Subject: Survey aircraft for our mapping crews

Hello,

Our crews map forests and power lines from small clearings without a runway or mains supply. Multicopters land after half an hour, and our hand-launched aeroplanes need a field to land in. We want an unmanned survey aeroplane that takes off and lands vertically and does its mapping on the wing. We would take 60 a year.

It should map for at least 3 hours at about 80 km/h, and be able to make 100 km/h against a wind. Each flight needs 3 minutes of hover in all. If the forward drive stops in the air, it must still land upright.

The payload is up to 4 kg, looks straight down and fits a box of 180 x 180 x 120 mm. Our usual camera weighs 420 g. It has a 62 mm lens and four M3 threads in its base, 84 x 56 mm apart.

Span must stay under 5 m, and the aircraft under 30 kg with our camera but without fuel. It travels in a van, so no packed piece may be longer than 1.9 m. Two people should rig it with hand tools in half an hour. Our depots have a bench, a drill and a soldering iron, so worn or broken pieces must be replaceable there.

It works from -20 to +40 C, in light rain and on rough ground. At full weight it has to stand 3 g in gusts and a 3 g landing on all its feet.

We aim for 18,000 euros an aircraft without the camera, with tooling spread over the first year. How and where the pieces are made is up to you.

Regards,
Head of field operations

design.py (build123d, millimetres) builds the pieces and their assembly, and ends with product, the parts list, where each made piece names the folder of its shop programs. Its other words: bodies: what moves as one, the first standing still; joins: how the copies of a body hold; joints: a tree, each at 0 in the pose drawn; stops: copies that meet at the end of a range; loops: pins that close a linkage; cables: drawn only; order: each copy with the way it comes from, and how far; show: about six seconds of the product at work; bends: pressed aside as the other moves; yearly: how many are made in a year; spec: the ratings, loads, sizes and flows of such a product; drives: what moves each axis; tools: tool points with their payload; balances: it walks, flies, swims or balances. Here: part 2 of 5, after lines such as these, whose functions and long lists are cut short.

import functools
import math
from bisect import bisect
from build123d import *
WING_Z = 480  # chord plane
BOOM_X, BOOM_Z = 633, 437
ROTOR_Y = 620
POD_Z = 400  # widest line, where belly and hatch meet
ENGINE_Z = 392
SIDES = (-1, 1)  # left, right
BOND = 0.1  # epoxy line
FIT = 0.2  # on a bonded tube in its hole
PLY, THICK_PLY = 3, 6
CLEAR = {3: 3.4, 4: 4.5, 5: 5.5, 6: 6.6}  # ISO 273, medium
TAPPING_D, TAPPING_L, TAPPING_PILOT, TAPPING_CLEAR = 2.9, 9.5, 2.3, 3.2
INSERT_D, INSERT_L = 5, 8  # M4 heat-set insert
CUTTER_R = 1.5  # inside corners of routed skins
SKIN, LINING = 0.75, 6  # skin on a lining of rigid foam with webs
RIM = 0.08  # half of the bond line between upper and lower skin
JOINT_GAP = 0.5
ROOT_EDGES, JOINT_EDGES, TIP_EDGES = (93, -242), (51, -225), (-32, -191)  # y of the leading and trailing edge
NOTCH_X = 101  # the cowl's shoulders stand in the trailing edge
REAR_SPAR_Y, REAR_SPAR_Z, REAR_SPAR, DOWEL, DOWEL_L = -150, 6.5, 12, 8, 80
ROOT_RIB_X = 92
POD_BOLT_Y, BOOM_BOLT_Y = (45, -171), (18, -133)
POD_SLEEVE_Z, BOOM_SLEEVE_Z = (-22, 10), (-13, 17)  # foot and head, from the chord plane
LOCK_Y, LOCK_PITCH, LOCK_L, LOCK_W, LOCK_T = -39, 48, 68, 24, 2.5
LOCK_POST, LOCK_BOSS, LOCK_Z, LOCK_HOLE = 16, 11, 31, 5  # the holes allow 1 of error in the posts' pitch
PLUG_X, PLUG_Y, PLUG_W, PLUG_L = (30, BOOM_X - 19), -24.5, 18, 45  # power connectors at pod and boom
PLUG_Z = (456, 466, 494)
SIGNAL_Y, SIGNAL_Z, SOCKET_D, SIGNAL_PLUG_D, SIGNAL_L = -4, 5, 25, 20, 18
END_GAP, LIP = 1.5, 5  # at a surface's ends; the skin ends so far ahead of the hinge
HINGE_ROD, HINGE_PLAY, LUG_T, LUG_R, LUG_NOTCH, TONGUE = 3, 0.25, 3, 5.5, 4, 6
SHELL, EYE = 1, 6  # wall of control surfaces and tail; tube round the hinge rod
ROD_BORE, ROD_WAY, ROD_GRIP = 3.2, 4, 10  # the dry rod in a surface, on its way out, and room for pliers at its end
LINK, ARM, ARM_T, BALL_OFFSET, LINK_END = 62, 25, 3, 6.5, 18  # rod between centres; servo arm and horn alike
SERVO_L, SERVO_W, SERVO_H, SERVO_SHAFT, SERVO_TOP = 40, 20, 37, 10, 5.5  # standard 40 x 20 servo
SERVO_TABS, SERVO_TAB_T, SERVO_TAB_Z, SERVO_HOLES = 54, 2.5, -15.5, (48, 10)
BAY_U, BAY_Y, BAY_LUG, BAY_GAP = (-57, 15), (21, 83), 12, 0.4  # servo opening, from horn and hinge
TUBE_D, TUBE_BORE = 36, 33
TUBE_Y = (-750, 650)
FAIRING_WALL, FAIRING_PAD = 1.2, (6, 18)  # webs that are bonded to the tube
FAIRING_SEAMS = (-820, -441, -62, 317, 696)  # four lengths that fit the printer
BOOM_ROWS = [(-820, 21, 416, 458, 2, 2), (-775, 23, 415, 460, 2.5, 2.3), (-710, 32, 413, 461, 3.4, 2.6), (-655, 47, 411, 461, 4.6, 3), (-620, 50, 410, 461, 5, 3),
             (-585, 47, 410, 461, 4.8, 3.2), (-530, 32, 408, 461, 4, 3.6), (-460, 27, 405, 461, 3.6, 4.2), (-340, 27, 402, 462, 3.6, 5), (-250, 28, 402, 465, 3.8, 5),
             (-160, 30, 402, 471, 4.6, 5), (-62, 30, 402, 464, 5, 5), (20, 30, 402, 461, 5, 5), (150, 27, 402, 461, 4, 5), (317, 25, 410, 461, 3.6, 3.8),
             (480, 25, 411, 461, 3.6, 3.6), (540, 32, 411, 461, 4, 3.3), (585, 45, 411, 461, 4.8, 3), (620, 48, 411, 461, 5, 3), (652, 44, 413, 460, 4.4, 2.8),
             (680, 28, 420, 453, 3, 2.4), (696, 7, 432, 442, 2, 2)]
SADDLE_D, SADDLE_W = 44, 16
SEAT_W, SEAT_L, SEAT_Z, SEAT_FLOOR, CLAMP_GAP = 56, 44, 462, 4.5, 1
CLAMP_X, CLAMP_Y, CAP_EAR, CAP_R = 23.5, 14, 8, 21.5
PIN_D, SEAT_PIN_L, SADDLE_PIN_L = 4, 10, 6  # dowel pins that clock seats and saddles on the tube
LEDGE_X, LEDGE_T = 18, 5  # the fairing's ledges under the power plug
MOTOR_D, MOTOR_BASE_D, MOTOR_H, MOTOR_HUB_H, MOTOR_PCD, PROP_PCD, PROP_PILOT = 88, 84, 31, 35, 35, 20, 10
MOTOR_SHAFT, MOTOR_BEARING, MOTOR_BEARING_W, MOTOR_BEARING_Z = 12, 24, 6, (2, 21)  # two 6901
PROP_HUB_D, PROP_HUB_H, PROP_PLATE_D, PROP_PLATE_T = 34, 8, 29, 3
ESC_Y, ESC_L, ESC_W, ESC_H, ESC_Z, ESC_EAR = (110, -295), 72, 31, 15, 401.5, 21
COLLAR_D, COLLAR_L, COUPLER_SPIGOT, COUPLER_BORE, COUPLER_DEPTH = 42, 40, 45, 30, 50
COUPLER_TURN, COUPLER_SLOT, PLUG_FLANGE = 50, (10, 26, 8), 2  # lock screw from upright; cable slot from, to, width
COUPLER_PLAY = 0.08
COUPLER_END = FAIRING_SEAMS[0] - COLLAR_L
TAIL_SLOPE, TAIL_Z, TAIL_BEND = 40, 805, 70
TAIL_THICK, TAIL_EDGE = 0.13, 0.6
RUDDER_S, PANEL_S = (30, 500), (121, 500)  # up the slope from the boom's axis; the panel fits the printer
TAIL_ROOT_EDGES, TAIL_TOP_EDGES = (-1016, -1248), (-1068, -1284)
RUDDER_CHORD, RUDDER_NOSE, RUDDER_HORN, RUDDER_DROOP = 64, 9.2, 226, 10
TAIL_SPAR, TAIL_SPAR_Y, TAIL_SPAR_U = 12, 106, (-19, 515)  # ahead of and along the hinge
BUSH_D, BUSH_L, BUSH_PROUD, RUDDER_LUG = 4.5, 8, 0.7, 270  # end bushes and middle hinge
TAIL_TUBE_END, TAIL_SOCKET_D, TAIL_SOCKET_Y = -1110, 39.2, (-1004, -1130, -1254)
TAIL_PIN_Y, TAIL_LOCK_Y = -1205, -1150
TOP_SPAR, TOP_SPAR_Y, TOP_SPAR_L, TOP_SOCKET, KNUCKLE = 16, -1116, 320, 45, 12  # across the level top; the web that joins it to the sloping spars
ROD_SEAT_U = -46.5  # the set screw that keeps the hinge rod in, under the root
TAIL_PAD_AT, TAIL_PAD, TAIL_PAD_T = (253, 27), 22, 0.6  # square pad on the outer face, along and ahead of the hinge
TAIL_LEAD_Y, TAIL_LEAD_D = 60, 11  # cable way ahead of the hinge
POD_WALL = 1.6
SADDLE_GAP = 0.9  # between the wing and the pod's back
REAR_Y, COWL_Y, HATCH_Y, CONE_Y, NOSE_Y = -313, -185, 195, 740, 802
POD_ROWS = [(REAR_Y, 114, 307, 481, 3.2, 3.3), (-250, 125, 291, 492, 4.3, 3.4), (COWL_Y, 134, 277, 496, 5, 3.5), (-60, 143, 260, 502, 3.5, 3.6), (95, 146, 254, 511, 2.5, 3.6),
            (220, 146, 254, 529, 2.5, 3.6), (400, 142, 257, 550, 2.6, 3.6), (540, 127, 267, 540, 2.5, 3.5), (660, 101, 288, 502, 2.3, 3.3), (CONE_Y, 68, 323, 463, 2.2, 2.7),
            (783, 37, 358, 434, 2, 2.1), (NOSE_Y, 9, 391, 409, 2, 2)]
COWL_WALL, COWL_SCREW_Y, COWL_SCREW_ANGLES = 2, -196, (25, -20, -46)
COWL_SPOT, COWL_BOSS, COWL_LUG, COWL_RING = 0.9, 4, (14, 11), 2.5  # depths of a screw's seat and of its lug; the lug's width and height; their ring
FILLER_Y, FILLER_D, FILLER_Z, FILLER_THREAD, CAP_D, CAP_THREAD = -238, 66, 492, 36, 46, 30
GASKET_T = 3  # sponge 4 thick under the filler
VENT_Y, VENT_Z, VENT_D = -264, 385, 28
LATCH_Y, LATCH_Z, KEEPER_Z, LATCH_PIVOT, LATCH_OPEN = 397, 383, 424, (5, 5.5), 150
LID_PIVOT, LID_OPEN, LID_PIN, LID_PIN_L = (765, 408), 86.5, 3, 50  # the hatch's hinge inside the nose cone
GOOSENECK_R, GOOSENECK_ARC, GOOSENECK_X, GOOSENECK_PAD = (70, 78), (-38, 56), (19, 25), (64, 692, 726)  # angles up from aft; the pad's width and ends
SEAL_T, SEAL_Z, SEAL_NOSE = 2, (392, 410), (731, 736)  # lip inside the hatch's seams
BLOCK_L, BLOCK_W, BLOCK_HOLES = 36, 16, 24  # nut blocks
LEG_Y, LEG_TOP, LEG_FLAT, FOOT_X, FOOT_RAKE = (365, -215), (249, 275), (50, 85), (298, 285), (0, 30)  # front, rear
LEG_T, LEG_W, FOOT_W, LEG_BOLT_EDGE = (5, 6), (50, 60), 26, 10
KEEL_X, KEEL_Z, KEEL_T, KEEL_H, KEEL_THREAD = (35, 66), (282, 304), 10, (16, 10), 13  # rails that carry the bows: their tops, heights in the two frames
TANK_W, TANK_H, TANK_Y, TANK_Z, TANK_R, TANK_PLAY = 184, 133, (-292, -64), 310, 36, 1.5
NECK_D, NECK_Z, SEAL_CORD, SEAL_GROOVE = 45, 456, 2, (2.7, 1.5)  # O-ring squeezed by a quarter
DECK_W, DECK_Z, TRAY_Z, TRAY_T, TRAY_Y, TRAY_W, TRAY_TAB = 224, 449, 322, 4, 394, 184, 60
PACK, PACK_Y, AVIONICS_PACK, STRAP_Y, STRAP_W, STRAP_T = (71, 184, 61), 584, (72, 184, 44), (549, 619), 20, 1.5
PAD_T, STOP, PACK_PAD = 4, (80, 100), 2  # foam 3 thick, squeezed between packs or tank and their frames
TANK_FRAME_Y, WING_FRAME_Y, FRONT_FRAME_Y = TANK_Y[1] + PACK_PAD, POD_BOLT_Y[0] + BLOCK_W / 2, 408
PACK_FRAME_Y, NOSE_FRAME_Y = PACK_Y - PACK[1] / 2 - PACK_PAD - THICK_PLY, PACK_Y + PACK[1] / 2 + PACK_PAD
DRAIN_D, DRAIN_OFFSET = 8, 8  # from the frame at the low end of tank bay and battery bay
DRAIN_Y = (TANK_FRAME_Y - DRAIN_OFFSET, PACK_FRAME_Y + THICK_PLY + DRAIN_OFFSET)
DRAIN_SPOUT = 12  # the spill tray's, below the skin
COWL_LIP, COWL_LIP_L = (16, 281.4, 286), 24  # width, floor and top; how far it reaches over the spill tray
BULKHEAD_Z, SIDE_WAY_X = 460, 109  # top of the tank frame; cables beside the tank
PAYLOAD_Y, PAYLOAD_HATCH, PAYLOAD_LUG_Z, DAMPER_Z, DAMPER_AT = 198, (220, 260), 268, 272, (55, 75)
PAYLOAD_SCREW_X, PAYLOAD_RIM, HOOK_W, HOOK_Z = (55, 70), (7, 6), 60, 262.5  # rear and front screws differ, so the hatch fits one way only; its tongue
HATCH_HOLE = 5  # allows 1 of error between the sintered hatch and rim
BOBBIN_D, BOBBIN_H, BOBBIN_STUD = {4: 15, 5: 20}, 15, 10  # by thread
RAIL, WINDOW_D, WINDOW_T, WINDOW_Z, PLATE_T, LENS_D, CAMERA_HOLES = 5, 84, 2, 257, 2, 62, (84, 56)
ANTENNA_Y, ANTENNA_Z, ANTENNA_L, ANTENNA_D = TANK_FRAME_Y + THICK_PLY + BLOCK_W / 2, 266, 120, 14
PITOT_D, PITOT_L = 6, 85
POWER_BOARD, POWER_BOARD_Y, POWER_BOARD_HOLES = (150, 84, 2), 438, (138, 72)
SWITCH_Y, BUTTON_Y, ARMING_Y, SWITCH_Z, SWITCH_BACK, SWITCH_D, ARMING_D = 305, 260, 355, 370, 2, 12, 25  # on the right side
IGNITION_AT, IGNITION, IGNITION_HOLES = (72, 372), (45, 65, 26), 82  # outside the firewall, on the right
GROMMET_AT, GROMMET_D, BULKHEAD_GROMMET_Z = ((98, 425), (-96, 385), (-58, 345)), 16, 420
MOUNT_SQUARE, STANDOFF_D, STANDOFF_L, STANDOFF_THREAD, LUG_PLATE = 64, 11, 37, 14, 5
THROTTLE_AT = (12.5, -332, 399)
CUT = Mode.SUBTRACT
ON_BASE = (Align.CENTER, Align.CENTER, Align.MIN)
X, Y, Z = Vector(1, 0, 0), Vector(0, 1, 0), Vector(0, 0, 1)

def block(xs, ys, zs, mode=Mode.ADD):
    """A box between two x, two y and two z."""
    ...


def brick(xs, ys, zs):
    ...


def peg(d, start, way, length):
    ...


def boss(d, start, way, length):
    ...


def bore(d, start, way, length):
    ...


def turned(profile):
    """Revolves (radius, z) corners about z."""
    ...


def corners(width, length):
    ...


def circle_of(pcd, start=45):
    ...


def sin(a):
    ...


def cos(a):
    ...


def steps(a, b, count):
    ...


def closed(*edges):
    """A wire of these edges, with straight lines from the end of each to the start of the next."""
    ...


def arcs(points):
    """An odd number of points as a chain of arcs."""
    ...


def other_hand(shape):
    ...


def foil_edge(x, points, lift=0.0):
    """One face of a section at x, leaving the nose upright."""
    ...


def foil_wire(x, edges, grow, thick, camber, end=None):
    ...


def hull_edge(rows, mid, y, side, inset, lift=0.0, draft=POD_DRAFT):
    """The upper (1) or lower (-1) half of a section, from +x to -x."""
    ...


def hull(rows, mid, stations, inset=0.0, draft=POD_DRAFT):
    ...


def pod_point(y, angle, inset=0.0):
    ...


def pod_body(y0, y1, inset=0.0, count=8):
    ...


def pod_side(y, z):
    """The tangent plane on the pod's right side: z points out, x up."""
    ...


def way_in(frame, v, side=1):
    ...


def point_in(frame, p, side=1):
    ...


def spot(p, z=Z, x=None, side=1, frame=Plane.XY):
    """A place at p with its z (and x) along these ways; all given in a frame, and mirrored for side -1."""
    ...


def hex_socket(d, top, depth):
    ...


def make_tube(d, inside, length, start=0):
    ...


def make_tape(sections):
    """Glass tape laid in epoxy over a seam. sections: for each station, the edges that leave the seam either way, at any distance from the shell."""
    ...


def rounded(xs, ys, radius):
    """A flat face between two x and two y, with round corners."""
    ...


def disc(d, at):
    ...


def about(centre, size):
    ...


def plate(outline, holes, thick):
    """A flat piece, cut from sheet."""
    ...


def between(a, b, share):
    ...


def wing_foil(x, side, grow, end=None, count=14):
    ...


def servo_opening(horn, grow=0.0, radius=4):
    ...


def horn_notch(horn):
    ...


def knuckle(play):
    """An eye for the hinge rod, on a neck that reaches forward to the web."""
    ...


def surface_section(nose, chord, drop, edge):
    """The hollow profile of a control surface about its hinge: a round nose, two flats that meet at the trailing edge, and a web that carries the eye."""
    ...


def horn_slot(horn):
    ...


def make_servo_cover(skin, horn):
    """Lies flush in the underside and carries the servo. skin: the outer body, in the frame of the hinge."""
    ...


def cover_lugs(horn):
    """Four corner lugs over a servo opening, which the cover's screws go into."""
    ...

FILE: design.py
# ---- servo and linkage: z is the shaft, z = 0 the middle of the arm
def make_servo_case():
    with BuildPart() as case:
        extrude(Plane.XY.offset(-SERVO_TOP) * rounded(about(-SERVO_SHAFT, SERVO_L), about(0, SERVO_W), 1.5), SERVO_H, dir=-Z)
        extrude(Plane.XY.offset(SERVO_TAB_Z) * rounded(about(-SERVO_SHAFT, SERVO_TABS), about(0, SERVO_W - 2), 2), SERVO_TAB_T)
        boss(13, (0, 0, -SERVO_TOP), Z, 3)
        bore(6, (0, 0, 0), -Z, 16)
        for x, y in corners(*SERVO_HOLES):
            bore(TAPPING_CLEAR, (x - SERVO_SHAFT, y, SERVO_TAB_Z), Z, SERVO_TAB_T)
    return case.part


def make_lever(hub, shaft, reach):
    """An arm on its shaft, tapped M3 at the end."""
    with BuildPart() as lever:
        with BuildSketch(Plane.XY.offset(-ARM_T / 2)):
            Circle(hub / 2)
            with Locations((ARM / 2, 0)):
                SlotCenterToCenter(ARM, 7)
        extrude(amount=ARM_T)
        boss(shaft, (0, 0, 0), -Z, reach)
        bore(3, (ARM, 0, -ARM_T), Z, 2 * ARM_T)
    return lever.part


def make_ball_stud(length):
    shoulder = ARM_T / 2 - BALL_OFFSET
    with BuildPart() as stud:
        turned([(0, shoulder - length), (1.5, shoulder - length), (1.5, shoulder), (3, shoulder), (3, -2.1), (2.45, -2.1), (2.45, 2.1), (3, 2.1), (3, 3), (0, 3)])
        hex_socket(2, 3, 2)
    return stud.part


def make_ball_link():
    with BuildPart() as link:
        Cylinder(4.5, 4)
        boss(5.6, (5, 0, 0), X, LINK_END - 5)
        block((0, 6), about(0, 5), about(0, 4))
        bore(5, (0, 0, -3), Z, 6)
        bore(3, (LINK_END, 0, 0), -X, 11)
    return link.part


# ================================================================ booms: built about the boom's axis at y = 0
BOOM = Plane((BOOM_X, 0, BOOM_Z))
BOOM_SHAPE = [(y, half, bottom - BOOM_Z, top - BOOM_Z, *full) for y, half, bottom, top, *full in BOOM_ROWS]
SEAT_TOP, SADDLE_TOP = SEAT_Z - BOOM_Z, WING_Z + BOOM_SLEEVE_Z[0] - BOOM_Z


def make_fairing(k, pads):
    """One length of the boom's shell. Crossed webs at pads centre it on the tube and leave the corners to the cables."""
    y0, y1 = FAIRING_SEAMS[k], FAIRING_SEAMS[k + 1]
    stations = steps(y0, y1, (24, 10, 10, 34)[k])
    with BuildPart() as room:
        add(hull(BOOM_SHAPE, 0, stations, FAIRING_WALL, draft=0))
        if y1 == FAIRING_SEAMS[-1]:
            block((-60, 60), (y1 - 4, y1 + 1), (-60, 60), CUT)
        for y in pads:
            block((-60, 60), about(y, FAIRING_PAD[1]), about(0, FAIRING_PAD[0]), CUT)
            block(about(0, FAIRING_PAD[0]), about(y, FAIRING_PAD[1]), (-60, 60), CUT)
        for x, y in corners(2 * LEDGE_X, PLUG_L) if y0 < PLUG_Y < y1 else ():
            block((x, 3 * x), about(PLUG_Y + y, 2 * LEDGE_T), (PLUG_Z[0] - BOOM_Z - LEDGE_T, 60), CUT)
        for y in ESC_Y:
            for s in SIDES if y0 < y < y1 else ():
                bore(9, (s * ESC_EAR, y, -60), Z, 60 + ESC_Z - BOOM_Z + 10)
    with BuildPart() as fairing:
        add(hull(BOOM_SHAPE, 0, stations, draft=0))
        add(room.part, mode=CUT)
        for y in pads:
            bore(TUBE_D + FIT, (0, y - FAIRING_PAD[1], 0), Y, 2 * FAIRING_PAD[1])
        for y in (y for y in (-ROTOR_Y, ROTOR_Y) if y0 < y < y1):
            bore(MOTOR_BASE_D + 1, (0, y, 12), Z, 30)
            extrude(Plane.XY.offset(-10) * rounded(about(0, SEAT_W + 2), about(y, SEAT_L + 2), 2), 30, dir=-Z, mode=CUT)
        for y in (y for y in ESC_Y if y0 < y < y1):
            for s in SIDES:
                boss(8, (s * ESC_EAR, y, ESC_Z - BOOM_Z), Z, 8)
                bore(TAPPING_PILOT, (s * ESC_EAR, y, ESC_Z - BOOM_Z), Z, 9)
            block(about(0, ESC_W + 1), about(y, ESC_L + 1), (-60, -20), CUT)
        if k in (1, 2):  # open under the wing for saddles and plug
            block(about(0, SADDLE_W + 2), (BOOM_BOLT_Y[1] - SADDLE_W / 2 - 1, BOOM_BOLT_Y[0] + SADDLE_W / 2 + 1), (10, 60), CUT)
            block((-60, 60), about(PLUG_Y, PLUG_L + 1), (PLUG_Z[0] - BOOM_Z - BOND, 60), CUT)
    return fairing.part


def make_rear_nacelle():
    return make_fairing(0, (-735, -465))


def make_rear_fairing():
    return make_fairing(1, (-421,))


def make_front_fairing():
    return make_fairing(2, (205, 299))


def make_front_nacelle():
    return make_fairing(3, (336, 500))


def make_boom_tube():
    """Drilled in a jig for the pins of seats and saddles. Its z runs forward, its y up."""
    with BuildPart() as tube:
        add(make_tube(TUBE_D, TUBE_BORE, TUBE_Y[1] - TUBE_Y[0], TUBE_Y[0]))
        for places, way in (((-ROTOR_Y, ROTOR_Y), Y), (BOOM_BOLT_Y, -Y)):
            for y in places:
                bore(PIN_D + 0.05, (0, 0, y), way, TUBE_D)
    return tube.part


def make_boom_saddle():
    """A ring bonded and pinned on the tube, with a pad that the wing bolt draws against the boom rib. Its z is the tube's axis."""
    with BuildPart() as saddle:
        with BuildSketch() as outline:
            Circle(SADDLE_D / 2)
            add(rounded(about(0, SADDLE_W), (0, SADDLE_TOP), 0))
            fillet([v for v in outline.vertices() if 0 < v.Y < SADDLE_TOP - 1 and abs(v.X) < SADDLE_W], 6.5)
            Circle((TUBE_D + FIT) / 2, mode=CUT)
        extrude(amount=SADDLE_W)
        bore(6, (0, SADDLE_TOP, SADDLE_W / 2), -Y, SADDLE_TOP)
        bore(PIN_D, (0, 0, SADDLE_W / 2), -Y, SADDLE_D)
    return saddle.part


def make_motor_seat():
    """Lies on the tube, where a pin sets it upright; its z is the tube's axis and its y points up to the motor."""
    with BuildPart() as seat:
        with BuildSketch():
            add(rounded(about(0, SEAT_W), (CLAMP_GAP / 2, SEAT_TOP), 0))
            Circle(TUBE_D / 2, mode=CUT)
        extrude(amount=SEAT_L / 2, both=True)
        for x, z in circle_of(MOTOR_PCD):
            bore(CLEAR[4], (x, 0, z), Y, SEAT_TOP)
            bore(8, (x, 0, z), Y, SEAT_TOP - SEAT_FLOOR)
        for x, z in corners(2 * CLAMP_X, 2 * CLAMP_Y):
            bore(4, (x, 0, z), Y, SEAT_TOP)
        bore(PIN_D, (0, 0, 0), Y, SEAT_TOP)
    return seat.part


def make_seat_cap():
    with BuildPart() as cap:
        with BuildSketch() as outline:
            Circle(CAP_R)
            add(rounded(about(0, SEAT_W), (-CLAMP_GAP / 2 - CAP_EAR, 0), 0))
            add(rounded(about(0, 2 * SEAT_W), (-CLAMP_GAP / 2, SEAT_W), 0), mode=CUT)
            fillet([v for v in outline.vertices() if abs(v.Y + CLAMP_GAP / 2 + CAP_EAR) < 1e-3 and abs(v.X) < CAP_R], 8.5)
            Circle(TUBE_D / 2, mode=CUT)
        extrude(amount=SEAT_L / 2, both=True)
        for x, z in corners(2 * CLAMP_X, 2 * CLAMP_Y):
            bore(CLEAR[4], (x, 0, z), -Y, CAP_R)
            bore(8, (x, -CLAMP_GAP / 2 - CAP_EAR + 0.5, z), -Y, CAP_R)
    return cap.part


COUPLER_L = TUBE_Y[0] - COUPLER_END  # from the tube's end
LOCK_SCREW_R = COLLAR_D / 2 - 0.6


def make_coupler_socket():
    """Bonded into the boom tube; z runs aft from the tube's end, x is the side of the lock screw."""
    spigot, neck, collar, end = (TUBE_BORE - FIT) / 2, TUBE_D / 2, COLLAR_D / 2, COUPLER_L
    with BuildPart() as socket:
        turned([(SOCKET_D / 2, -COUPLER_SPIGOT), (spigot - 0.8, -COUPLER_SPIGOT), (spigot, 0.8 - COUPLER_SPIGOT), (spigot, 0), (neck, 0), (neck, end - COLLAR_L), (collar, end - COLLAR_L),
                (collar, end - 1), (collar - 1, end), (COUPLER_BORE / 2 + 0.5, end), (COUPLER_BORE / 2, end - 0.5), (COUPLER_BORE / 2, end - COUPLER_DEPTH), (SOCKET_D / 2, end - COUPLER_DEPTH)])
        with BuildSketch(Plane.YZ):
            with Locations((0, (COUPLER_SLOT[0] + COUPLER_SLOT[1]) / 2)):
                SlotCenterToCenter(COUPLER_SLOT[1] - COUPLER_SLOT[0], COUPLER_SLOT[2], rotation=90)
        extrude(amount=collar, mode=CUT)
        bore(CLEAR[4], (0, 0, end - COLLAR_L / 2), X, collar)
        bore(8, (LOCK_SCREW_R, 0, end - COLLAR_L / 2), X, 2)
    return socket.part


def make_coupler_plug():
    """Bonded into the tail boom; z runs aft from the collar's end."""
    nose, spigot, depth = (COUPLER_BORE - COUPLER_PLAY) / 2, (TUBE_BORE - FIT) / 2, COUPLER_DEPTH - JOINT_GAP
    end = PLUG_FLANGE + COUPLER_SPIGOT
    with BuildPart() as plug:
        turned([(SIGNAL_PLUG_D / 2, -depth), (nose - 1, -depth), (nose, 1 - depth), (nose, 0), (TUBE_D / 2, 0), (TUBE_D / 2, PLUG_FLANGE), (spigot, PLUG_FLANGE), (spigot, end - 0.8),
                (spigot - 0.8, end), (SIGNAL_PLUG_D / 2, end)])
        bore(4, (0, 0, -COLLAR_L / 2), X, COLLAR_D)
    return plug.part


def make_lift_stator():
    """Base, bearing tube and the wound stator, 36 slots, 81 x 18."""
    with BuildPart() as stator:
        turned([(0, 0), (MOTOR_BASE_D / 2, 0), (MOTOR_BASE_D / 2, 3), (23, 3), (23, 8), (15, 8), (15, 27), (0, 27)])
        with BuildSketch(Plane.XY.offset(8)):
            Circle(29)
            with PolarLocations(34, 36):
                Rectangle(12, 4.4)
            with PolarLocations(21.5, 6):
                Circle(5, mode=CUT)
        extrude(amount=18)
        bore(MOTOR_BEARING - 4, (0, 0, 0), Z, 27)
        bore(MOTOR_BEARING, (0, 0, 0), Z, MOTOR_BEARING_Z[0] + MOTOR_BEARING_W)
        bore(MOTOR_BEARING, (0, 0, MOTOR_BEARING_Z[1]), Z, MOTOR_BEARING_W)
        for x, y in circle_of(MOTOR_PCD):
            bore(4, (x, y, 0), Z, 7.5)
    return stator.part


def make_lift_bell():
    """Magnet ring, spoked top, shaft and propeller seat."""
    r, shaft = MOTOR_D / 2, MOTOR_SHAFT / 2 - 0.02
    with BuildPart() as bell:
        turned([(0, 0.8), (7.5, 0.8), (7.5, MOTOR_BEARING_Z[0] - 0.1), (shaft, MOTOR_BEARING_Z[0] - 0.1), (shaft, 27.1), (7.5, 27.1), (7.5, 28), (r - 3.5, 28), (r - 3.5, 4.5), (r, 4.5), (r, MOTOR_H - 3), (r - 3, MOTOR_H),
                (17, MOTOR_H + 1), (15, MOTOR_HUB_H), (PROP_PILOT / 2 - 0.03, MOTOR_HUB_H), (PROP_PILOT / 2 - 0.03, MOTOR_HUB_H + 6), (0, MOTOR_HUB_H + 6)])
        with BuildSketch(Plane.XY.offset(27.5)):
            with PolarLocations(29, 6):
                RectangleRounded(16, 17, 6)
        extrude(amount=6, mode=CUT)
        for x, y in circle_of(PROP_PCD):
            bore(3, (x, y, MOTOR_HUB_H), -Z, 6.5)
    return bell.part


def make_motor_bearing():
    with BuildPart() as bearing:
        r0, r1, w = MOTOR_SHAFT / 2, MOTOR_BEARING / 2, MOTOR_BEARING_W
        turned([(r0, 0), (r0 + 2, 0), (r0 + 2, 0.5), (r1 - 2, 0.5), (r1 - 2, 0), (r1, 0), (r1, w), (r1 - 2, w), (r1 - 2, w - 0.5), (r0 + 2, w - 0.5), (r0 + 2, w), (r0, w)])
    return bearing.part


def make_propeller(blade, hand, hub_d, hub_h, pcd, bolt):
    """Two blades along x; the thrust is along z, and hand 1 turns anticlockwise about it."""
    def section(r, chord, thick, angle):
        wire = foil_wire(0, (0.4 * chord, -0.6 * chord), 0.3, (thick - 0.6) / chord, 0.03 if angle else 0)
        return wire.rotate(Axis.X, angle).moved(Location((r, 0, hub_h / 2)))

    one = Solid.make_loft([section(*row) for row in blade])
    one = one if hand > 0 else one.mirror(Plane.XZ)
    with BuildPart() as propeller:
        Cylinder(hub_d / 2, hub_h, align=ON_BASE)
        add([one, one.rotate(Axis.Z, 180)])
        bore(PROP_PILOT, (0, 0, 0), Z, hub_h)
        for x, y in circle_of(pcd):
            bore(bolt + 0.2, (x, y, 0), Z, hub_h)
    return propeller.part


def make_propeller_plate():
    return plate(disc(PROP_PLATE_D, (0, 0)), [disc(CLEAR[3], p) for p in circle_of(PROP_PCD)] + [disc(PROP_PILOT, (0, 0))], PROP_PLATE_T)


def make_motor_controller():
    """Its finned lid lies in the airflow under the boom."""
    with BuildPart() as esc:
        Box(ESC_W, ESC_L, ESC_H, align=ON_BASE)
        extrude(rounded(about(0, 2 * ESC_EAR + 8), about(0, 12), 3), 2, dir=-Z)
        for x in steps(-14, 14, 7):
            block(about(x, 1.4), about(0, ESC_L - 4), (-3, 0))
        for s in SIDES:
            bore(TAPPING_CLEAR, (s * ESC_EAR, 0, 0), -Z, 2)
    return esc.part


# ================================================================ tail: the left half, built about its boom's axis at y = 0
PANEL = Plane((0, 0, 0), x_dir=(cos(TAIL_SLOPE), 0, sin(TAIL_SLOPE)), z_dir=(-sin(TAIL_SLOPE), 0, cos(TAIL_SLOPE)))  # root and panel lie in it: x up the slope, z outward
TAIL = Location((-BOOM_X, 0, BOOM_Z))
TAIL_RISE = TAIL_Z - BOOM_Z
TAIL_SWEEP = math.degrees(math.atan2(TAIL_ROOT_EDGES[1] - TAIL_TOP_EDGES[1], PANEL_S[1]))
RUDDER_GAP = 1.2
RUDDER_L = (RUDDER_S[1] - RUDDER_S[0] - 2 * RUDDER_GAP) / cos(TAIL_SWEEP)
RUDDER_GROWTH = 0.5  # room at each end, as a ruddervator grows more than its panel when warm
RUDDER_ENDS = (RUDDER_GROWTH, RUDDER_L - RUDDER_GROWTH)
TAIL_LOCK_Z = TAIL_RISE + 14.8
COVE_D, BEHIND_ROOM = 2 * RUDDER_NOSE + 1.6, RUDDER_CHORD + RUDDER_NOSE + 2.5


def tail_edges(s):
    return between(TAIL_ROOT_EDGES, TAIL_TOP_EDGES, s / PANEL_S[1])


RUDDER = Plane((RUDDER_S[0] + RUDDER_GAP, tail_edges(RUDDER_S[0] + RUDDER_GAP)[1] + RUDDER_CHORD, 0), x_dir=(cos(TAIL_SWEEP), -sin(TAIL_SWEEP), 0), z_dir=Z)  # x along the hinge


def tail_section(s, inset=0.0, end=None):
    """The section at s; end cuts it off so far ahead of the trailing edge."""
    return foil_wire(s, tail_edges(s), TAIL_EDGE - inset, TAIL_THICK, 0, end and tail_edges(s)[1] + end)


def tail_body(s0, s1, inset=0.0, end=None):
    return Solid.make_loft([tail_section(s, inset, end) for s in (s0, s1)])


def along_hinge(d, y, u0, u1):
    return RUDDER * peg(d, (u0, y, 0), X, u1 - u0)


def make_tail_root():
    """Socket for the tail boom, with the foot of the panel. It is symmetric about the chord plane and serves on both sides."""
    front, full, end = TAIL_SOCKET_Y
    r, seat = TAIL_SOCKET_D / 2, (TUBE_D + FIT) / 2
    outside = closed(Edge.make_line((0, front), (r - 0.8, front)), Edge.make_line((r, front - 8), (r, full)), Edge.make_tangent_arc((r, full), -Y, (8, end + 3)), Edge.make_line((5, end), (0, end)))
    room = Wire.make_polygon([(0, front + 1), (seat, front + 1), (seat, TAIL_TUBE_END), (TUBE_BORE / 2, TAIL_TUBE_END), (TUBE_BORE / 2, full - 30), (10, end + 30), (0, end + 30)])
    round_y = lambda outline: Solid.revolve(Face(outline), 360, Axis.Y).rotate(Axis.Y, 180)
    with BuildPart() as rudder_room:
        add([RUDDER * brick((-10, 110), (-2 * RUDDER_CHORD, LIP), (-20, 20)), along_hinge(COVE_D, 0, -10, 110)])
        split(bisect_by=Plane.YZ.offset(RUDDER_S[0]))
    with BuildPart() as root:
        add(round_y(outside))
        add(tail_body(0, PANEL_S[0]))
        add([round_y(room) - along_hinge(2 * INSERT_D, 0, 2 * ROD_SEAT_U, 0), rudder_room.part], mode=CUT)
        add(tail_body(RUDDER_S[0] + 2, PANEL_S[0] - 2, SHELL, BEHIND_ROOM), mode=CUT)
        add(along_hinge(TAIL_SPAR + FIT, TAIL_SPAR_Y, TAIL_SPAR_U[0] - 0.5, 110), mode=CUT)
        add(along_hinge(TAIL_LEAD_D, TAIL_LEAD_Y, -30, 110), mode=CUT)
        add(along_hinge(BUSH_D + BOND, 0, -RUDDER_GAP + BUSH_PROUD - BUSH_L, 20), mode=CUT)
        for d, end in ((ROD_WAY - 0.5, 0), (INSERT_D, ROD_SEAT_U + INSERT_L + 3), (INSERT_D + 2, ROD_SEAT_U)):
            add(along_hinge(d, 0, 2 * ROD_SEAT_U, end), mode=CUT)
    return root.part


@functools.cache
def make_left_tail_panel():
    s0, s1 = PANEL_S
    ribs = (s0, 302, 400, s1)
    horn = RUDDER_HORN
    with BuildPart() as panel:
        add(tail_body(s0, s1, 0, RUDDER_CHORD + LIP))
        add(RUDDER * Solid.extrude(rounded(*(about(at, TAIL_PAD) for at in TAIL_PAD_AT), 2), Z * 20) & tail_body(s0, s1, -TAIL_PAD_T))
        for a, b in zip(ribs, ribs[1:]):
            add(tail_body(a + (2 if a == s0 else 0.8), b - (2 if b == s1 else 0.8), SHELL, BEHIND_ROOM), mode=CUT)
        add(RUDDER * Solid.extrude(Plane.XY.offset(-4) * servo_opening(horn, 3), -Z * 15) & tail_body(s0, s1, SHELL / 2, RUDDER_CHORD))
        add(RUDDER * Solid.extrude(servo_opening(horn, BAY_GAP), -Z * 20), mode=CUT)
        add(RUDDER * Solid.extrude(horn_notch(horn), -Z * 20), mode=CUT)
        add(RUDDER * cover_lugs(horn))
        add(along_hinge(COVE_D, 0, 0, RUDDER_L + 10), mode=CUT)
        add(RUDDER * Solid.extrude(Plane.YZ.offset(RUDDER_LUG - LUG_T / 2) * knuckle(2 * HINGE_PLAY), X * LUG_T))
        add(along_hinge(TAIL_SPAR + FIT, TAIL_SPAR_Y, 0, RUDDER_L + 20), mode=CUT)
        add(along_hinge(TAIL_LEAD_D + 3, TAIL_LEAD_Y, 0, horn + BAY_U[0] - 12), mode=CUT)
        add(along_hinge(TAIL_LEAD_D + 3, TAIL_LEAD_Y, horn + BAY_U[1] + 12, RUDDER_L + 20), mode=CUT)  # lets the powder out
    return panel.part


def make_right_tail_panel():
    return other_hand(make_left_tail_panel())


def tail_top_body(inset=0.0, end=None):
    """The top section carried up the slope, round the corner and across to the middle."""
    wall = 2 if inset else 0
    bend = TAIL_RISE / sin(TAIL_SLOPE) - TAIL_BEND * math.tan(math.radians(TAIL_SLOPE / 2))
    axis = Axis(PANEL.from_local_coords((bend, 0, -TAIL_BEND)), Y)
    start = PANEL * tail_section(PANEL_S[1], inset, end)
    at = lambda s: start.moved(Location(PANEL.x_dir * (s - PANEL_S[1])))
    corner = [at(bend).rotate(axis, a) for a in steps(0, TAIL_SLOPE, 4)]
    level = BOOM_X - wall - axis.position.X
    slope = Solid.extrude(Face(at(PANEL_S[1] + wall)), PANEL.x_dir * (bend - PANEL_S[1] - wall))
    return slope.fuse(Solid.revolve(Face(corner[0]), TAIL_SLOPE, axis), Solid.extrude(Face(corner[-1]), X * level))


@functools.cache
def make_left_tail_top():
    lock = (BOOM_X - LOCK_PITCH / 2, TAIL_LOCK_Y, TAIL_LOCK_Z)
    with BuildPart() as room:
        add(tail_top_body(SHELL, 14))
        add(PANEL * along_hinge(TAIL_SPAR + 5, TAIL_SPAR_Y, RUDDER_L - 10, TAIL_SPAR_U[1] + 3), mode=CUT)
        add(PANEL * along_hinge(BUSH_D + 5, 0, RUDDER_L - 10, RUDDER_L + 14), mode=CUT)
        spar_end = BOOM_X - TOP_SPAR_L / 2
        block((0, spar_end + TOP_SOCKET), about(TOP_SPAR_Y, KNUCKLE), (0, TAIL_Z), CUT)
        for x in (spar_end - 3, BOOM_X - TOP_SOCKET - 3):
            bore(TOP_SPAR + 4, (x, TOP_SPAR_Y, TAIL_RISE), X, TOP_SOCKET + 3)
        bore(DOWEL + 5, (BOOM_X, TAIL_PIN_Y, TAIL_RISE), -X, DOWEL_L / 2 + 4)
        for y in (TOP_SPAR_Y, TAIL_PIN_Y):
            add(brick((0, BOOM_X), about(y, 1.6), (0, TAIL_Z)) - peg(8, (BOOM_X - DOWEL_L, y - 2, TAIL_RISE), Y, 4), mode=CUT)  # web, with a way out for the powder
        bore(LOCK_BOSS + 1, lock, -Z, 40)
    with BuildPart() as top:
        add(tail_top_body())
        add(room.part, mode=CUT)
        boss(LOCK_BOSS, lock, -Z, 4)
        bore(INSERT_D, lock, -Z, INSERT_L + 3)
        add(PANEL * along_hinge(TAIL_SPAR + FIT, TAIL_SPAR_Y, RUDDER_L - 20, TAIL_SPAR_U[1] + 0.5), mode=CUT)
        add(PANEL * along_hinge(BUSH_D + BOND, 0, RUDDER_L - 10, RUDDER_L + RUDDER_GAP - BUSH_PROUD + BUSH_L), mode=CUT)
        add(PANEL * along_hinge(TAIL_LEAD_D + 3, TAIL_LEAD_Y, RUDDER_L - 10, RUDDER_L + 14), mode=CUT)
        bore(TAIL_LEAD_D + 3, (BOOM_X, TAIL_LOCK_Y - 25, TAIL_RISE), -X, 6)
        bore(TOP_SPAR + FIT, (BOOM_X, TOP_SPAR_Y, TAIL_RISE), -X, TOP_SPAR_L / 2 + 0.5)
        bore(DOWEL + FIT, (BOOM_X, TAIL_PIN_Y, TAIL_RISE), -X, DOWEL_L / 2 + 0.5)
    return top.part


def make_right_tail_top():
    return other_hand(make_left_tail_top())


def rudder_section():
    return surface_section(RUDDER_NOSE, RUDDER_CHORD * cos(TAIL_SWEEP), 0, TAIL_EDGE + 0.2)


def rudder_notch():
    return rounded(about(RUDDER_LUG, LUG_T + 2), (-LUG_R - 3.5, RUDDER_NOSE + 4), CUTTER_R)


def make_ruddervator():
    """Its ends are mitred to the line of flight. It serves on both sides."""
    with BuildPart() as rudder:
        extrude(Plane.YZ.offset(-6) * rudder_section(), RUDDER_L + 12, dir=X)
        for u, way in zip(RUDDER_ENDS, SIDES):
            split(bisect_by=Plane((u, 0, 0), z_dir=(way * cos(TAIL_SWEEP), way * sin(TAIL_SWEEP), 0)), keep=Keep.BOTTOM)
        extrude([horn_slot(RUDDER_HORN), rudder_notch()], 20, both=True, mode=CUT)
    return rudder.part


@functools.cache
def make_left_tail_cover():
    return make_servo_cover(RUDDER.to_local_coords(tail_body(*PANEL_S)), RUDDER_HORN)


def make_right_tail_cover():
    return other_hand(make_left_tail_cover())


# ================================================================ pod: shells are built about the widest line at y = 0
POD = Plane.XY.offset(POD_Z)
POD_SHAPE = [(y, half, bottom - POD_Z, top - POD_Z, *full) for y, half, bottom, top, *full in POD_ROWS]
DOWN = Location((0, 0, -POD_Z))
BELLY_Y, SADDLE_Y, LID_Y = (COWL_Y + 1.5 * BOND, CONE_Y - 1.5 * BOND), (COWL_Y + 1.5 * BOND, HATCH_Y - 0.3), (HATCH_Y + 0.3, CONE_Y - 2.5)
WING_BLOCK_Z = WING_Z + POD_SLEEVE_Z[0] - BLOCK_W / 2
LATCH, KEEPER = pod_side(LATCH_Y, LATCH_Z), pod_side(LATCH_Y, KEEPER_Z)
SWITCH, BUTTON, ARMING = (pod_side(y, SWITCH_Z) for y in (SWITCH_Y, BUTTON_Y, ARMING_Y))
LATCH_SCREWS = {"latch": (LATCH, (-13, -5)), "keeper": (KEEPER, (5,))}
CATCH, BARB_Z = (-9, -5), (9.8, 11.5)  # the keeper's post and its barb

# The cowl's screws on the right: z points out, square to the line of flight
COWL_SCREWS = [Plane(pod_point(COWL_SCREW_Y, a), x_dir=Y, z_dir=Y.cross(pod_point(COWL_SCREW_Y, a + 1) - pod_point(COWL_SCREW_Y, a - 1))) for a in COWL_SCREW_ANGLES]
MOUNT_HOLES = [(x, ENGINE_Z + z) for x, z in corners(MOUNT_SQUARE, MOUNT_SQUARE)]
FIREWALL_Y = REAR_Y + COWL_WALL
BRACKET_SCREWS = [(THROTTLE_AT[0] - 47, THROTTLE_AT[2] - LINK - 12), (THROTTLE_AT[0] + 8, THROTTLE_AT[2] - LINK - 12)]
WALL_SCREWS = BRACKET_SCREWS + [(IGNITION_AT[0], z) for z in about(IGNITION_AT[1], IGNITION_HOLES)]
PAYLOAD_ENDS = about(PAYLOAD_Y, PAYLOAD_HATCH[1])
PAYLOAD_SCREWS = [(s * x, y) for s in SIDES for x, y in zip(PAYLOAD_SCREW_X, about(PAYLOAD_Y, PAYLOAD_HATCH[1] - 20))]
DAMPERS = [(x, PAYLOAD_Y + y) for x, y in corners(2 * DAMPER_AT[0], 2 * DAMPER_AT[1])]
TETHER_EYES = [(0, PAYLOAD_ENDS[1] + dy, PAYLOAD_LUG_Z) for dy in (-14, 6)]  # on hatch and rim
# Nut blocks: x, y and z of the middle, and the way to the frame that each is bonded and bolted to
NUT_BLOCKS = [(s * ROOT_RIB_X, y, WING_BLOCK_Z, way) for y, way in zip(POD_BOLT_Y, (1, -1)) for s in SIDES] + [(0, ANTENNA_Y, ANTENNA_Z + BLOCK_W / 2, -1)]
KEEL_FRAMES = ((FRONT_FRAME_Y, PACK_FRAME_Y), (COWL_Y, TANK_FRAME_Y))
LEG_BOLTS = [about(0, wide - 2 * LEG_BOLT_EDGE) for wide in LEG_W]
PACK_TOP = TRAY_Z + TRAY_T + PACK[2] + AVIONICS_PACK[2]


def shell_stations(y0, y1):
    return steps(y0, y1, round((y1 - y0) / 30))


def pod_half(ys, side):
    """The upper (1) or lower (-1) half of the shell between two stations."""
    section = lambda y: closed(hull_edge(POD_SHAPE, 0, y, side, 0, RIM), hull_edge(POD_SHAPE, 0, y, side, POD_WALL, RIM).reversed())
    return Solid.make_loft([section(y) for y in shell_stations(*ys)])


def payload_opening(grow=0.0):
    return rounded(about(0, PAYLOAD_HATCH[0] + 2 * grow), about(PAYLOAD_Y, PAYLOAD_HATCH[1] + 2 * grow), 20 + grow)


def keel_openings(k, reach=0):
    """Where the feet of a pair of rails stand through the shell."""
    aft, fore = about(LEG_Y[k], LEG_W[k] + 2)
    return [rounded(about(s * KEEL_X[k], KEEL_T + 3), (aft - 1, fore + 1 + reach), 3.5) for s in SIDES]


def belly_openings():
    return [payload_opening(0.5), disc(ANTENNA_D + 1, (0, ANTENNA_Y)), *keel_openings(0), *(disc(DRAIN_D, (0, y)) for y in DRAIN_Y)]


def shell_holes(which):
    """Where each drill enters belly ("latch") or hatch ("keeper"), the way it goes, and its size."""
    frame, places = LATCH_SCREWS[which]
    holes = [(point_in(frame, (u, 0, 0), s) - POD.origin, way_in(frame, -Z, s), TAPPING_CLEAR) for s in SIDES for u in places]
    panel = ((SWITCH, SWITCH_D + FIT), (BUTTON, SWITCH_D + FIT), (ARMING, ARMING_D))
    return holes + [(seat.origin - POD.origin, -seat.z_dir, d) for seat, d in panel if which == "latch"]


def make_belly():
    with BuildPart() as belly:
        add(pod_half(BELLY_Y, -1))
        extrude(belly_openings(), 160, dir=-Z, mode=CUT)
        for at, way, d in shell_holes("latch"):
            bore(d, at - way * 2, way, 6)
    return belly.part


def make_nose_hatch():
    with BuildPart() as hatch:
        add(pod_half(LID_Y, 1))
        for at, way, d in shell_holes("keeper"):
            bore(d, at - way * 2, way, 6)
    return hatch.part


def make_hatch_hinge():
    """Two goosenecks on a pad that is bonded under the hatch. They turn inside the nose cone and stop on its rim."""
    (y, z), (inner, outer), (first, last), (wide, *ends) = LID_PIVOT, GOOSENECK_R, GOOSENECK_ARC, GOOSENECK_PAD
    z -= POD_Z
    arc = lambda r: Edge.make_three_point_arc(*((y - r * cos(a), z + r * sin(a)) for a in steps(first, last, 2)))
    inside = lambda inset: hull(POD_SHAPE, 0, shell_stations(*LID_Y), POD_WALL + inset)
    with BuildSketch() as neck:
        add(Face(closed(arc(inner), arc(outer).reversed())))
        SlotCenterPoint(between((y, z), tuple(arc((inner + outer) / 2) @ 0)[:2], 0.5), (y, z), outer - inner)
        add(disc(11, (y, z)))
        add(disc(LID_PIN + 0.3, (y, z)), mode=CUT)
    with BuildPart() as hinge:
        block(about(0, wide), ends, (40, 120))
        add(inside(3), mode=CUT)
        for s in SIDES:
            extrude(Plane.YZ.offset(s * GOOSENECK_X[0]) * neck.face(), GOOSENECK_X[1] - GOOSENECK_X[0], dir=X * s)
        add(inside(BOND) + brick(about(0, wide), (ends[1], NOSE_Y), (-50, z + 10)), mode=Mode.INTERSECT)
    return hinge.part


def make_hatch_seal():
    """One strip: a lip up the inside of both long seams, and across under both ends of the hatch."""
    sill = HATCH_Y + THICK_PLY / 2 + BOND
    low, high = (z - POD_Z for z in SEAL_Z)
    with BuildPart() as seal:
        add(hull(POD_SHAPE, 0, shell_stations(sill, SEAL_NOSE[1]), POD_WALL - BOND))
        add(hull(POD_SHAPE, 0, shell_stations(sill - 1, SEAL_NOSE[1] + 1), POD_WALL - BOND + SEAL_T), mode=CUT)
        block((-200, 200), (0, NOSE_Y), (-200, low), CUT)
        block((-200, 200), (sill + THICK_PLY, SEAL_NOSE[0]), (high, 200), CUT)
    return seal.part


@functools.cache
def make_right_seam_tape():
    edges = lambda y: lambda lift: [hull_edge(POD_SHAPE, 0, y, side, -lift, RIM) for side in SIDES]
    return make_tape([edges(y) for y in shell_stations(*SADDLE_Y)])


def saddle_line():
    """Where the wing lies in the pod's back, seen from the side: from the nose along the underside."""
    return foil_edge(0, wing_foil(0, -1, SKIN + SADDLE_GAP, COWL_Y - 10), WING_Z - POD_Z)


def make_wing_saddle():
    line = saddle_line()
    over = Edge.make_line(line @ 1 + Z * 100, line @ 0 + Z * 100)
    with BuildPart() as saddle:
        add(pod_half(SADDLE_Y, 1))
        extrude(Face(closed(line, over)), 200, both=True, mode=CUT)
    return saddle.part


def make_cowl():
    vent, floor = pod_side(VENT_Y, VENT_Z), FILLER_Z - 3 - GASKET_T
    wide, lip, high = COWL_LIP
    screws = [(seat, s) for seat in COWL_SCREWS for s in SIDES]
    with BuildPart() as room:
        add(pod_body(FIREWALL_Y, COWL_Y + 1, POD_WALL, 6))
        for seat, s in screws:
            bore(COWL_LUG[0], point_in(seat, (0, 0, BOND - COWL_BOSS), s), way_in(seat, Z, s), 10)
        bore(FILLER_D + 7, (0, FILLER_Y, floor - 2.5), Z, 30)
        for s in SIDES:
            bore(VENT_D + 6, point_in(vent, (0, 0, -5), s), way_in(vent, Z, s), 10)
        # a low wall between the rails turns leaks to the lip
        add(brick(about(0, 2 * KEEL_X[1]), (COWL_Y - 40, COWL_Y - 1), (200, high)) - brick(about(0, 2 * KEEL_X[1] - KEEL_T - 7), (COWL_Y - 41, COWL_Y - 3), (lip, high + 1)), mode=CUT)
    with BuildPart() as cowl:
        add(pod_body(REAR_Y + 3, COWL_Y, 0, 6))
        add(Solid.make_loft([Wire([hull_edge(POD_ROWS, POD_Z, y, side, inset) for side in SIDES]) for y, inset in ((REAR_Y, 1.5), (REAR_Y + 3, 0))]))
        add(room.part, mode=CUT)
        for seat, s in screws:
            for d, depth in ((CLEAR[4], COWL_BOSS), (8.4, COWL_SPOT)):
                bore(d, point_in(seat, (0, 0, -depth), s), way_in(seat, Z, s), 10)
        extrude(keel_openings(1, 10), TANK_Z, mode=CUT)
        block(about(0, wide), (COWL_Y - 3, COWL_Y + COWL_LIP_L), (lip - 1.2, high))
        block(about(0, wide - 2.4), (COWL_Y - 4, COWL_Y + COWL_LIP_L + 1), (lip, high + 1), CUT)
        bore(FILLER_D + 2, (0, FILLER_Y, floor), Z, 20)
        bore(NECK_D + 3, (0, FILLER_Y, floor - 5), Z, 20)
        for s in SIDES:
            bore(VENT_D - 4 + FIT, point_in(vent, (0, 0, -8), s), way_in(vent, Z, s), 12)
            bore(VENT_D + 0.6, point_in(vent, (0, 0, -1.5), s), way_in(vent, Z, s), 6)
            block((s * (NOTCH_X - 0.7), s * 200), (ROOT_EDGES[1] - 2, COWL_Y + 1), (WING_Z - 7.5, 600), CUT)  # under the wing's trailing edge
        for d, (x, z) in firewall_holes():
            bore(d, (x, REAR_Y, z), Y, COWL_WALL + 0.5)
    with BuildPart() as part:
        add(cowl.part.moved(DOWN))
    return part.part


def make_cowl_ring():
    """Bonded behind the rear frame. Its six lugs centre the cowl and take its screws."""
    wide, high = COWL_LUG
    ways = [tank_window(), *side_ways(), rounded(about(0, 2 * KEEL_X[1] + KEEL_T + 4), (200, TANK_Z + TANK_R), 0), *block_holes(COWL_Y, 11)]
    with BuildPart() as ring:
        extrude(Plane.XZ.offset(BOND - COWL_Y) * frame_outline(COWL_Y - THICK_PLY, high=WING_Z - 12, more=FIT).cut(*ways).face(), COWL_RING, dir=-Y)
        for seat in COWL_SCREWS:
            for s in SIDES:
                place = spot((0, 0, -COWL_BOSS), Z, X, s, seat)
                add(place * brick((-wide / 2, COWL_Y - BOND - COWL_SCREW_Y), about(0, wide), (-high, 0)))
                add(place * peg(INSERT_D, (0, 0, 0), -Z, high), mode=CUT)
    return ring.part


def make_nose_cone():
    section = lambda y, inset: Face(Wire([hull_edge(POD_SHAPE, 0, y, side, inset) for side in SIDES])).moved(Location((0, 1, 0)))
    with BuildPart() as cone:
        add(hull(POD_SHAPE, 0, [CONE_Y + (NOSE_Y - CONE_Y) * sin(a) / sin(70) for a in steps(0, 70, 7)]))
        extrude(section(CONE_Y, POD_WALL + 2 * BOND), 11, dir=-Y)  # spigot inside belly and hatch
        add(hull(POD_SHAPE, 0, steps(CONE_Y + 2, NOSE_Y - 18, 5), POD_WALL), mode=CUT)
        extrude(section(CONE_Y + 3, 2 * POD_WALL), 16, dir=-Y, mode=CUT)
        y, z = LID_PIVOT[0], LID_PIVOT[1] - POD_Z
        block(about(0, 2 * GOOSENECK_X[0] - 1), (y - 5, NOSE_Y - 17), (z - 4.5, z + 5))  # lug for the hatch's hinge
        bore(LID_PIN + BOND, (-LID_PIN_L / 2, y, z), X, 2 * LID_PIN_L)
        bore(PITOT_D + FIT, (0, NOSE_Y, 0), -Y, 30)
    return cone.part


@functools.cache
def belly_piece(inset):
    return pod_body(PAYLOAD_Y - PAYLOAD_HATCH[1] / 2 - 20, PAYLOAD_Y + PAYLOAD_HATCH[1] / 2 + 20, inset, 9).moved(DOWN)


def tether_eye(x, y, z):
    block(about(x, 4), about(y, 10), (-160, z + 5 - POD_Z))
    bore(4, (x - 2, y, z - POD_Z), X, 4)


def make_payload_rim():
    """Bonded inside the belly round the payload opening."""
    seat, (wide, high) = PAYLOAD_LUG_Z - POD_Z, PAYLOAD_RIM
    with BuildPart() as rim:
        extrude(Plane.XY.offset(-100) * payload_opening(wide), 60, dir=-Z)
        add(belly_piece(POD_WALL + high), mode=CUT)
        tether_eye(*TETHER_EYES[1])
        for x, y in PAYLOAD_SCREWS:
            out = math.copysign(1, y - PAYLOAD_Y)
            block(about(x, 13), (y, y + out * (10 + wide - 1)), (-160, seat + 10))
        extrude(payload_opening(0.5), 160, dir=-Z, mode=CUT)
        for x, y in PAYLOAD_SCREWS:
            out = math.copysign(1, y - PAYLOAD_Y)
            block(about(x, 13), (y - out * 6.5, y + out * 12), (seat, seat + 10))
            bore(INSERT_D, (x, y, seat), Z, 10)
        add(belly_piece(POD_WALL + BOND), mode=Mode.INTERSECT)
    return rim.part


def make_payload_hatch():
    """Its tongue hooks over the rim at the rear, and a tether holds it while its screws are out."""
    rear, hook = PAYLOAD_ENDS[0], HOOK_Z - POD_Z
    with BuildPart() as hatch:
        extrude(Plane.XY.offset(-100) * payload_opening(), 60, dir=-Z)
        add(belly_piece(2), mode=CUT)
        for (places, d, top) in ((PAYLOAD_SCREWS, 13, PAYLOAD_LUG_Z), (DAMPERS, BOBBIN_D[4], DAMPER_Z), ([(0, PAYLOAD_Y)], WINDOW_D + 6, WINDOW_Z + 3)):
            for x, y in places:
                boss(d, (x, y, -160), Z, 160 + top - POD_Z)
        with BuildSketch(Plane.XY.offset(PAYLOAD_LUG_Z - 1 - POD_Z)):  # rails from the dampers to the screws
            for grow, mode in ((RAIL, Mode.ADD), (-RAIL, CUT)):
                add(rounded(about(0, 2 * DAMPER_AT[0] + grow), about(PAYLOAD_Y, 2 * DAMPER_AT[1] + grow), 0), mode=mode)
            for damper, screw in zip(DAMPERS, PAYLOAD_SCREWS):
                SlotCenterPoint(between(damper, screw, 0.5), screw, RAIL)
        extrude(amount=-25)
        block(about(0, HOOK_W), (rear + 1, rear + 5), (-160, hook + 3))
        block(about(0, HOOK_W), (rear - 6, rear + 5), (hook, hook + 3))
        tether_eye(*TETHER_EYES[0])
        add(belly_piece(0), mode=Mode.INTERSECT)
        for places, top, d in ((PAYLOAD_SCREWS, PAYLOAD_LUG_Z, HATCH_HOLE), (DAMPERS, DAMPER_Z, CLEAR[4])):
            for x, y in places:
                bore(d, (x, y, -160), Z, 60)
                bore(d + 4, (x, y, top - 4 - POD_Z), -Z, 30)
        bore(WINDOW_D - 8, (0, PAYLOAD_Y, -160), Z, 60)
        bore(WINDOW_D + 1, (0, PAYLOAD_Y, WINDOW_Z - POD_Z), Z, 20)
    return hatch.part


def make_camera_window():
    return plate(disc(WINDOW_D, (0, 0)), [], WINDOW_T)


def make_payload_plate():
    w, l = 2 * DAMPER_AT[0], 2 * DAMPER_AT[1]
    holes = [disc(CLEAR[4], p) for p in corners(w, l)] + [disc(CLEAR[3], p) for p in corners(*CAMERA_HOLES)] + [disc(LENS_D + 4, (0, 0))]
    return plate(rounded(about(0, w + 20), about(0, l + 20), 10), holes + [rounded(about(0, 76), (s * 45, s * 73), 8) for s in SIDES], PLATE_T)


def make_camera():
    with BuildPart() as camera:
        extrude(rounded(about(0, 100), about(0, 74), 6), 48)
        boss(LENS_D, (0, 0, 0), -Z, 22)
        bore(LENS_D - 12, (0, 0, -22), Z, 2)
        for x, y in corners(*CAMERA_HOLES):
            bore(3, (x, y, 0), Z, 8)
    return camera.part


def make_nylon_nut(d):
    flats, body, high = {3: (5.5, 2.4, 4), 4: (7, 3.2, 5)}[d]  # ISO 10511
    with BuildPart() as nut:
        with BuildSketch():
            RegularPolygon(flats / 2, 6, major_radius=False)
        extrude(amount=body)
        turned([(0, body), (0.47 * flats, body), (0.4 * flats, high), (0, high)])
        bore(d, (0, 0, 0), Z, high)
    return nut.part


# ---- frames: in the flat, x is the pod's x and y its z, from the floor
def frame_outline(y, low=None, high=None, more=0.0):
    def point(angle):
        pair = [pod_point(y + dy, angle, POD_WALL + BOND + more) for dy in (0, THICK_PLY)]
        return min((p.X for p in pair), key=abs), POD_Z + min((p.Z - POD_Z for p in pair), key=abs)

    face = Face(Wire(arcs([point(a) for a in steps(0, 360, 64)[:-1]] + [point(0)])))
    return face & rounded((-200, 200), (low or 200, high or 600), 0)


def under_hatch(y, high, low=None):
    """A frame that is bonded in the belly, and higher up backs the seal and so guides the hatch."""
    step = SEAL_Z[0] - 1
    return frame_outline(y, low, step).fuse(frame_outline(y, step - 1, high, SEAL_T - 2 * BOND))


def block_holes(y, d=CLEAR[4]):
    """Bolt holes for the nut blocks on the frame whose rear face is at y."""
    return [disc(d, (x + s * BLOCK_HOLES / 2, z)) for x, at, z, way in NUT_BLOCKS for s in SIDES if abs(at + way * (BLOCK_W + THICK_PLY) / 2 - y - THICK_PLY / 2) < 0.1]


def keel_slots(y):
    return [rounded(about(s * KEEL_X[k], KEEL_T + FIT), about(KEEL_Z[k] - high / 2, high + FIT), 0)
            for k, frames in enumerate(KEEL_FRAMES) for at, high in zip(frames, KEEL_H) if at == y for s in SIDES]


def tray_slot(wide, z):
    """As narrow as the laser cuts; epoxy fills it."""
    return rounded(about(0, wide + FIT), (z - BOND, z + 0.75 * THICK_PLY), 0)


def limber(y):
    """Lets what is spilt run on to a drain."""
    return disc(DRAIN_D + 2, (0, pod_point(y, -90, POD_WALL).Z))


def tank_window():
    return rounded(about(0, TANK_W + 2 * TANK_PLAY), (TANK_Z, TANK_Z + TANK_H + 2 * TANK_PLAY), TANK_R)


def side_ways():
    return [rounded(about(s * SIDE_WAY_X, 14), about(POD_Z, 50), 6) for s in SIDES]


def make_rear_frame():
    holes = [tank_window(), tray_slot(TRAY_TAB, TANK_Z - TRAY_T), *side_ways(), *block_holes(COWL_Y), *keel_slots(COWL_Y), rounded(about(0, COWL_LIP[0] + 3), (260, COWL_LIP[2] + 2), 3)]
    return plate(frame_outline(COWL_Y, high=WING_Z - 12), holes, THICK_PLY)


def make_tank_frame():
    """A closed bulkhead: it stops the tank, and keeps fuel and vapour from the cells and boards."""
    grommets = [disc(GROMMET_D + FIT, (s * SIDE_WAY_X, BULKHEAD_GROMMET_Z)) for s in SIDES]
    return plate(frame_outline(TANK_FRAME_Y, high=BULKHEAD_Z), [tray_slot(TRAY_TAB, TANK_Z - TRAY_T), *block_holes(TANK_FRAME_Y), *keel_slots(TANK_FRAME_Y), *grommets], THICK_PLY)


def make_wing_frame():
    tabs = [rounded(about(s * 40, 30 + 2 * FIT), (DECK_Z - BOND, DECK_Z + 0.75 * THICK_PLY), 0) for s in SIDES]  # as narrow as the laser cuts; epoxy fills them
    return plate(frame_outline(WING_FRAME_Y, high=WING_BLOCK_Z + BLOCK_W / 2), [rounded((-125, 125), (276, 436), 62), *tabs, *block_holes(WING_FRAME_Y)], THICK_PLY)


def arch_window():
    return Face(Wire(arcs([(p.X, p.Z) for p in (pod_point(HATCH_Y, a % 360, 16) for a in steps(0, 360, 32))])))


def make_hatch_arch():
    return plate(frame_outline(HATCH_Y - THICK_PLY / 2, low=POD_Z - 50), [arch_window()], THICK_PLY)


def make_hatch_sill():
    """Bonded to the arch; it carries the seal under the hatch's rear edge."""
    return plate(frame_outline(HATCH_Y + THICK_PLY / 2, low=POD_Z - 15, more=SEAL_T - 2 * BOND), [arch_window()], THICK_PLY)


def make_front_frame():
    return plate(under_hatch(FRONT_FRAME_Y, DECK_Z), [rounded(about(0, TRAY_W + FIT), (TRAY_Z, 600), 0), *keel_slots(FRONT_FRAME_Y), limber(FRONT_FRAME_Y)], THICK_PLY)


def make_pack_frame():
    """Stops all three packs aft; their leads lie in its notches."""
    half = STOP[0] / 2 + 1
    notches = [rounded((s * half, s * 85), (TRAY_Z + 40, 600), 8) for s in SIDES]
    holes = [tray_slot(TRAY_W, TRAY_Z), *keel_slots(PACK_FRAME_Y), *notches, rounded((-70, 70), (KEEL_Z[0] + 10, TRAY_Z - 10), 8)]
    return plate(under_hatch(PACK_FRAME_Y, PACK_TOP), holes, THICK_PLY)


def make_nose_frame():
    """Stops all three packs forward."""
    return plate(under_hatch(NOSE_FRAME_Y, PACK_TOP), [tray_slot(TRAY_TAB, TRAY_Z), disc(8, (-PACK[0] - 5, POD_Z - 25)), limber(NOSE_FRAME_Y + THICK_PLY)], THICK_PLY)


def firewall_holes():
    return [(CLEAR[5], p) for p in MOUNT_HOLES] + [(GROMMET_D + FIT, p) for p in GROMMET_AT] + [(CLEAR[4], p) for p in WALL_SCREWS]


def make_firewall():
    return plate(frame_outline(FIREWALL_Y, high=WING_Z - 14), [disc(d, p) for d, p in firewall_holes()], THICK_PLY)


# ---- trays: in the flat, x and y are the pod's
def make_tank_tray():
    return plate(rounded(about(0, TRAY_TAB), (COWL_Y, TANK_FRAME_Y + THICK_PLY), 0), [], TRAY_T)


def make_spill_tray():
    """Bonded on the belly's floor under the tank, as petrol attacks the skin. Its tongue lies under the cowl's lip in the rear frame."""
    inset, half = POD_WALL + 1.5 * BOND, COWL_LIP[0] / 2 + 1.5 - BOND
    foot = (0, DRAIN_Y[0], pod_point(DRAIN_Y[0], -90).Z - DRAIN_SPOUT)
    body = lambda inset, more: pod_body(COWL_Y - 20 - more, TANK_FRAME_Y + 20 + more, inset)
    with BuildPart() as tray:
        add(body(inset, 0))
        boss(DRAIN_D - FIT, foot, Z, DRAIN_SPOUT + 6)
        add(body(inset + SHELL, 1), mode=CUT)
        bore(DRAIN_D - FIT - 2 * SHELL, foot, Z, DRAIN_SPOUT + 10)
        block((-200, 200), (COWL_Y + 3 * BOND, TANK_FRAME_Y - BOND), (200, TANK_Z), Mode.INTERSECT)
        for s in SIDES:
            block((s * half, s * 200), (COWL_Y, COWL_Y + THICK_PLY + BOND), (200, 400), CUT)
    return tray.part


def make_battery_tray():
    slot, half, tab = PACK[0] + 0.5, TRAY_W / 2, TRAY_TAB / 2
    outline = [(half, TRAY_Y), (half, 550), (82, 630), (66, NOSE_FRAME_Y), (tab, NOSE_FRAME_Y), (tab, NOSE_FRAME_Y + THICK_PLY)]
    holes = [rounded((s * slot, s * (slot + 3)), about(y, STRAP_W + 2), 0) for s in SIDES for y in STRAP_Y]
    holes += [disc(CLEAR[3], (x, POWER_BOARD_Y + y)) for x, y in corners(*POWER_BOARD_HOLES)] + [rounded(about(s * 36, 40), about(PACK_Y, 130), 12) for s in SIDES]
    return plate(Face(Wire.make_polygon(outline + [(-x, y) for x, y in outline[::-1]])), holes, TRAY_T)
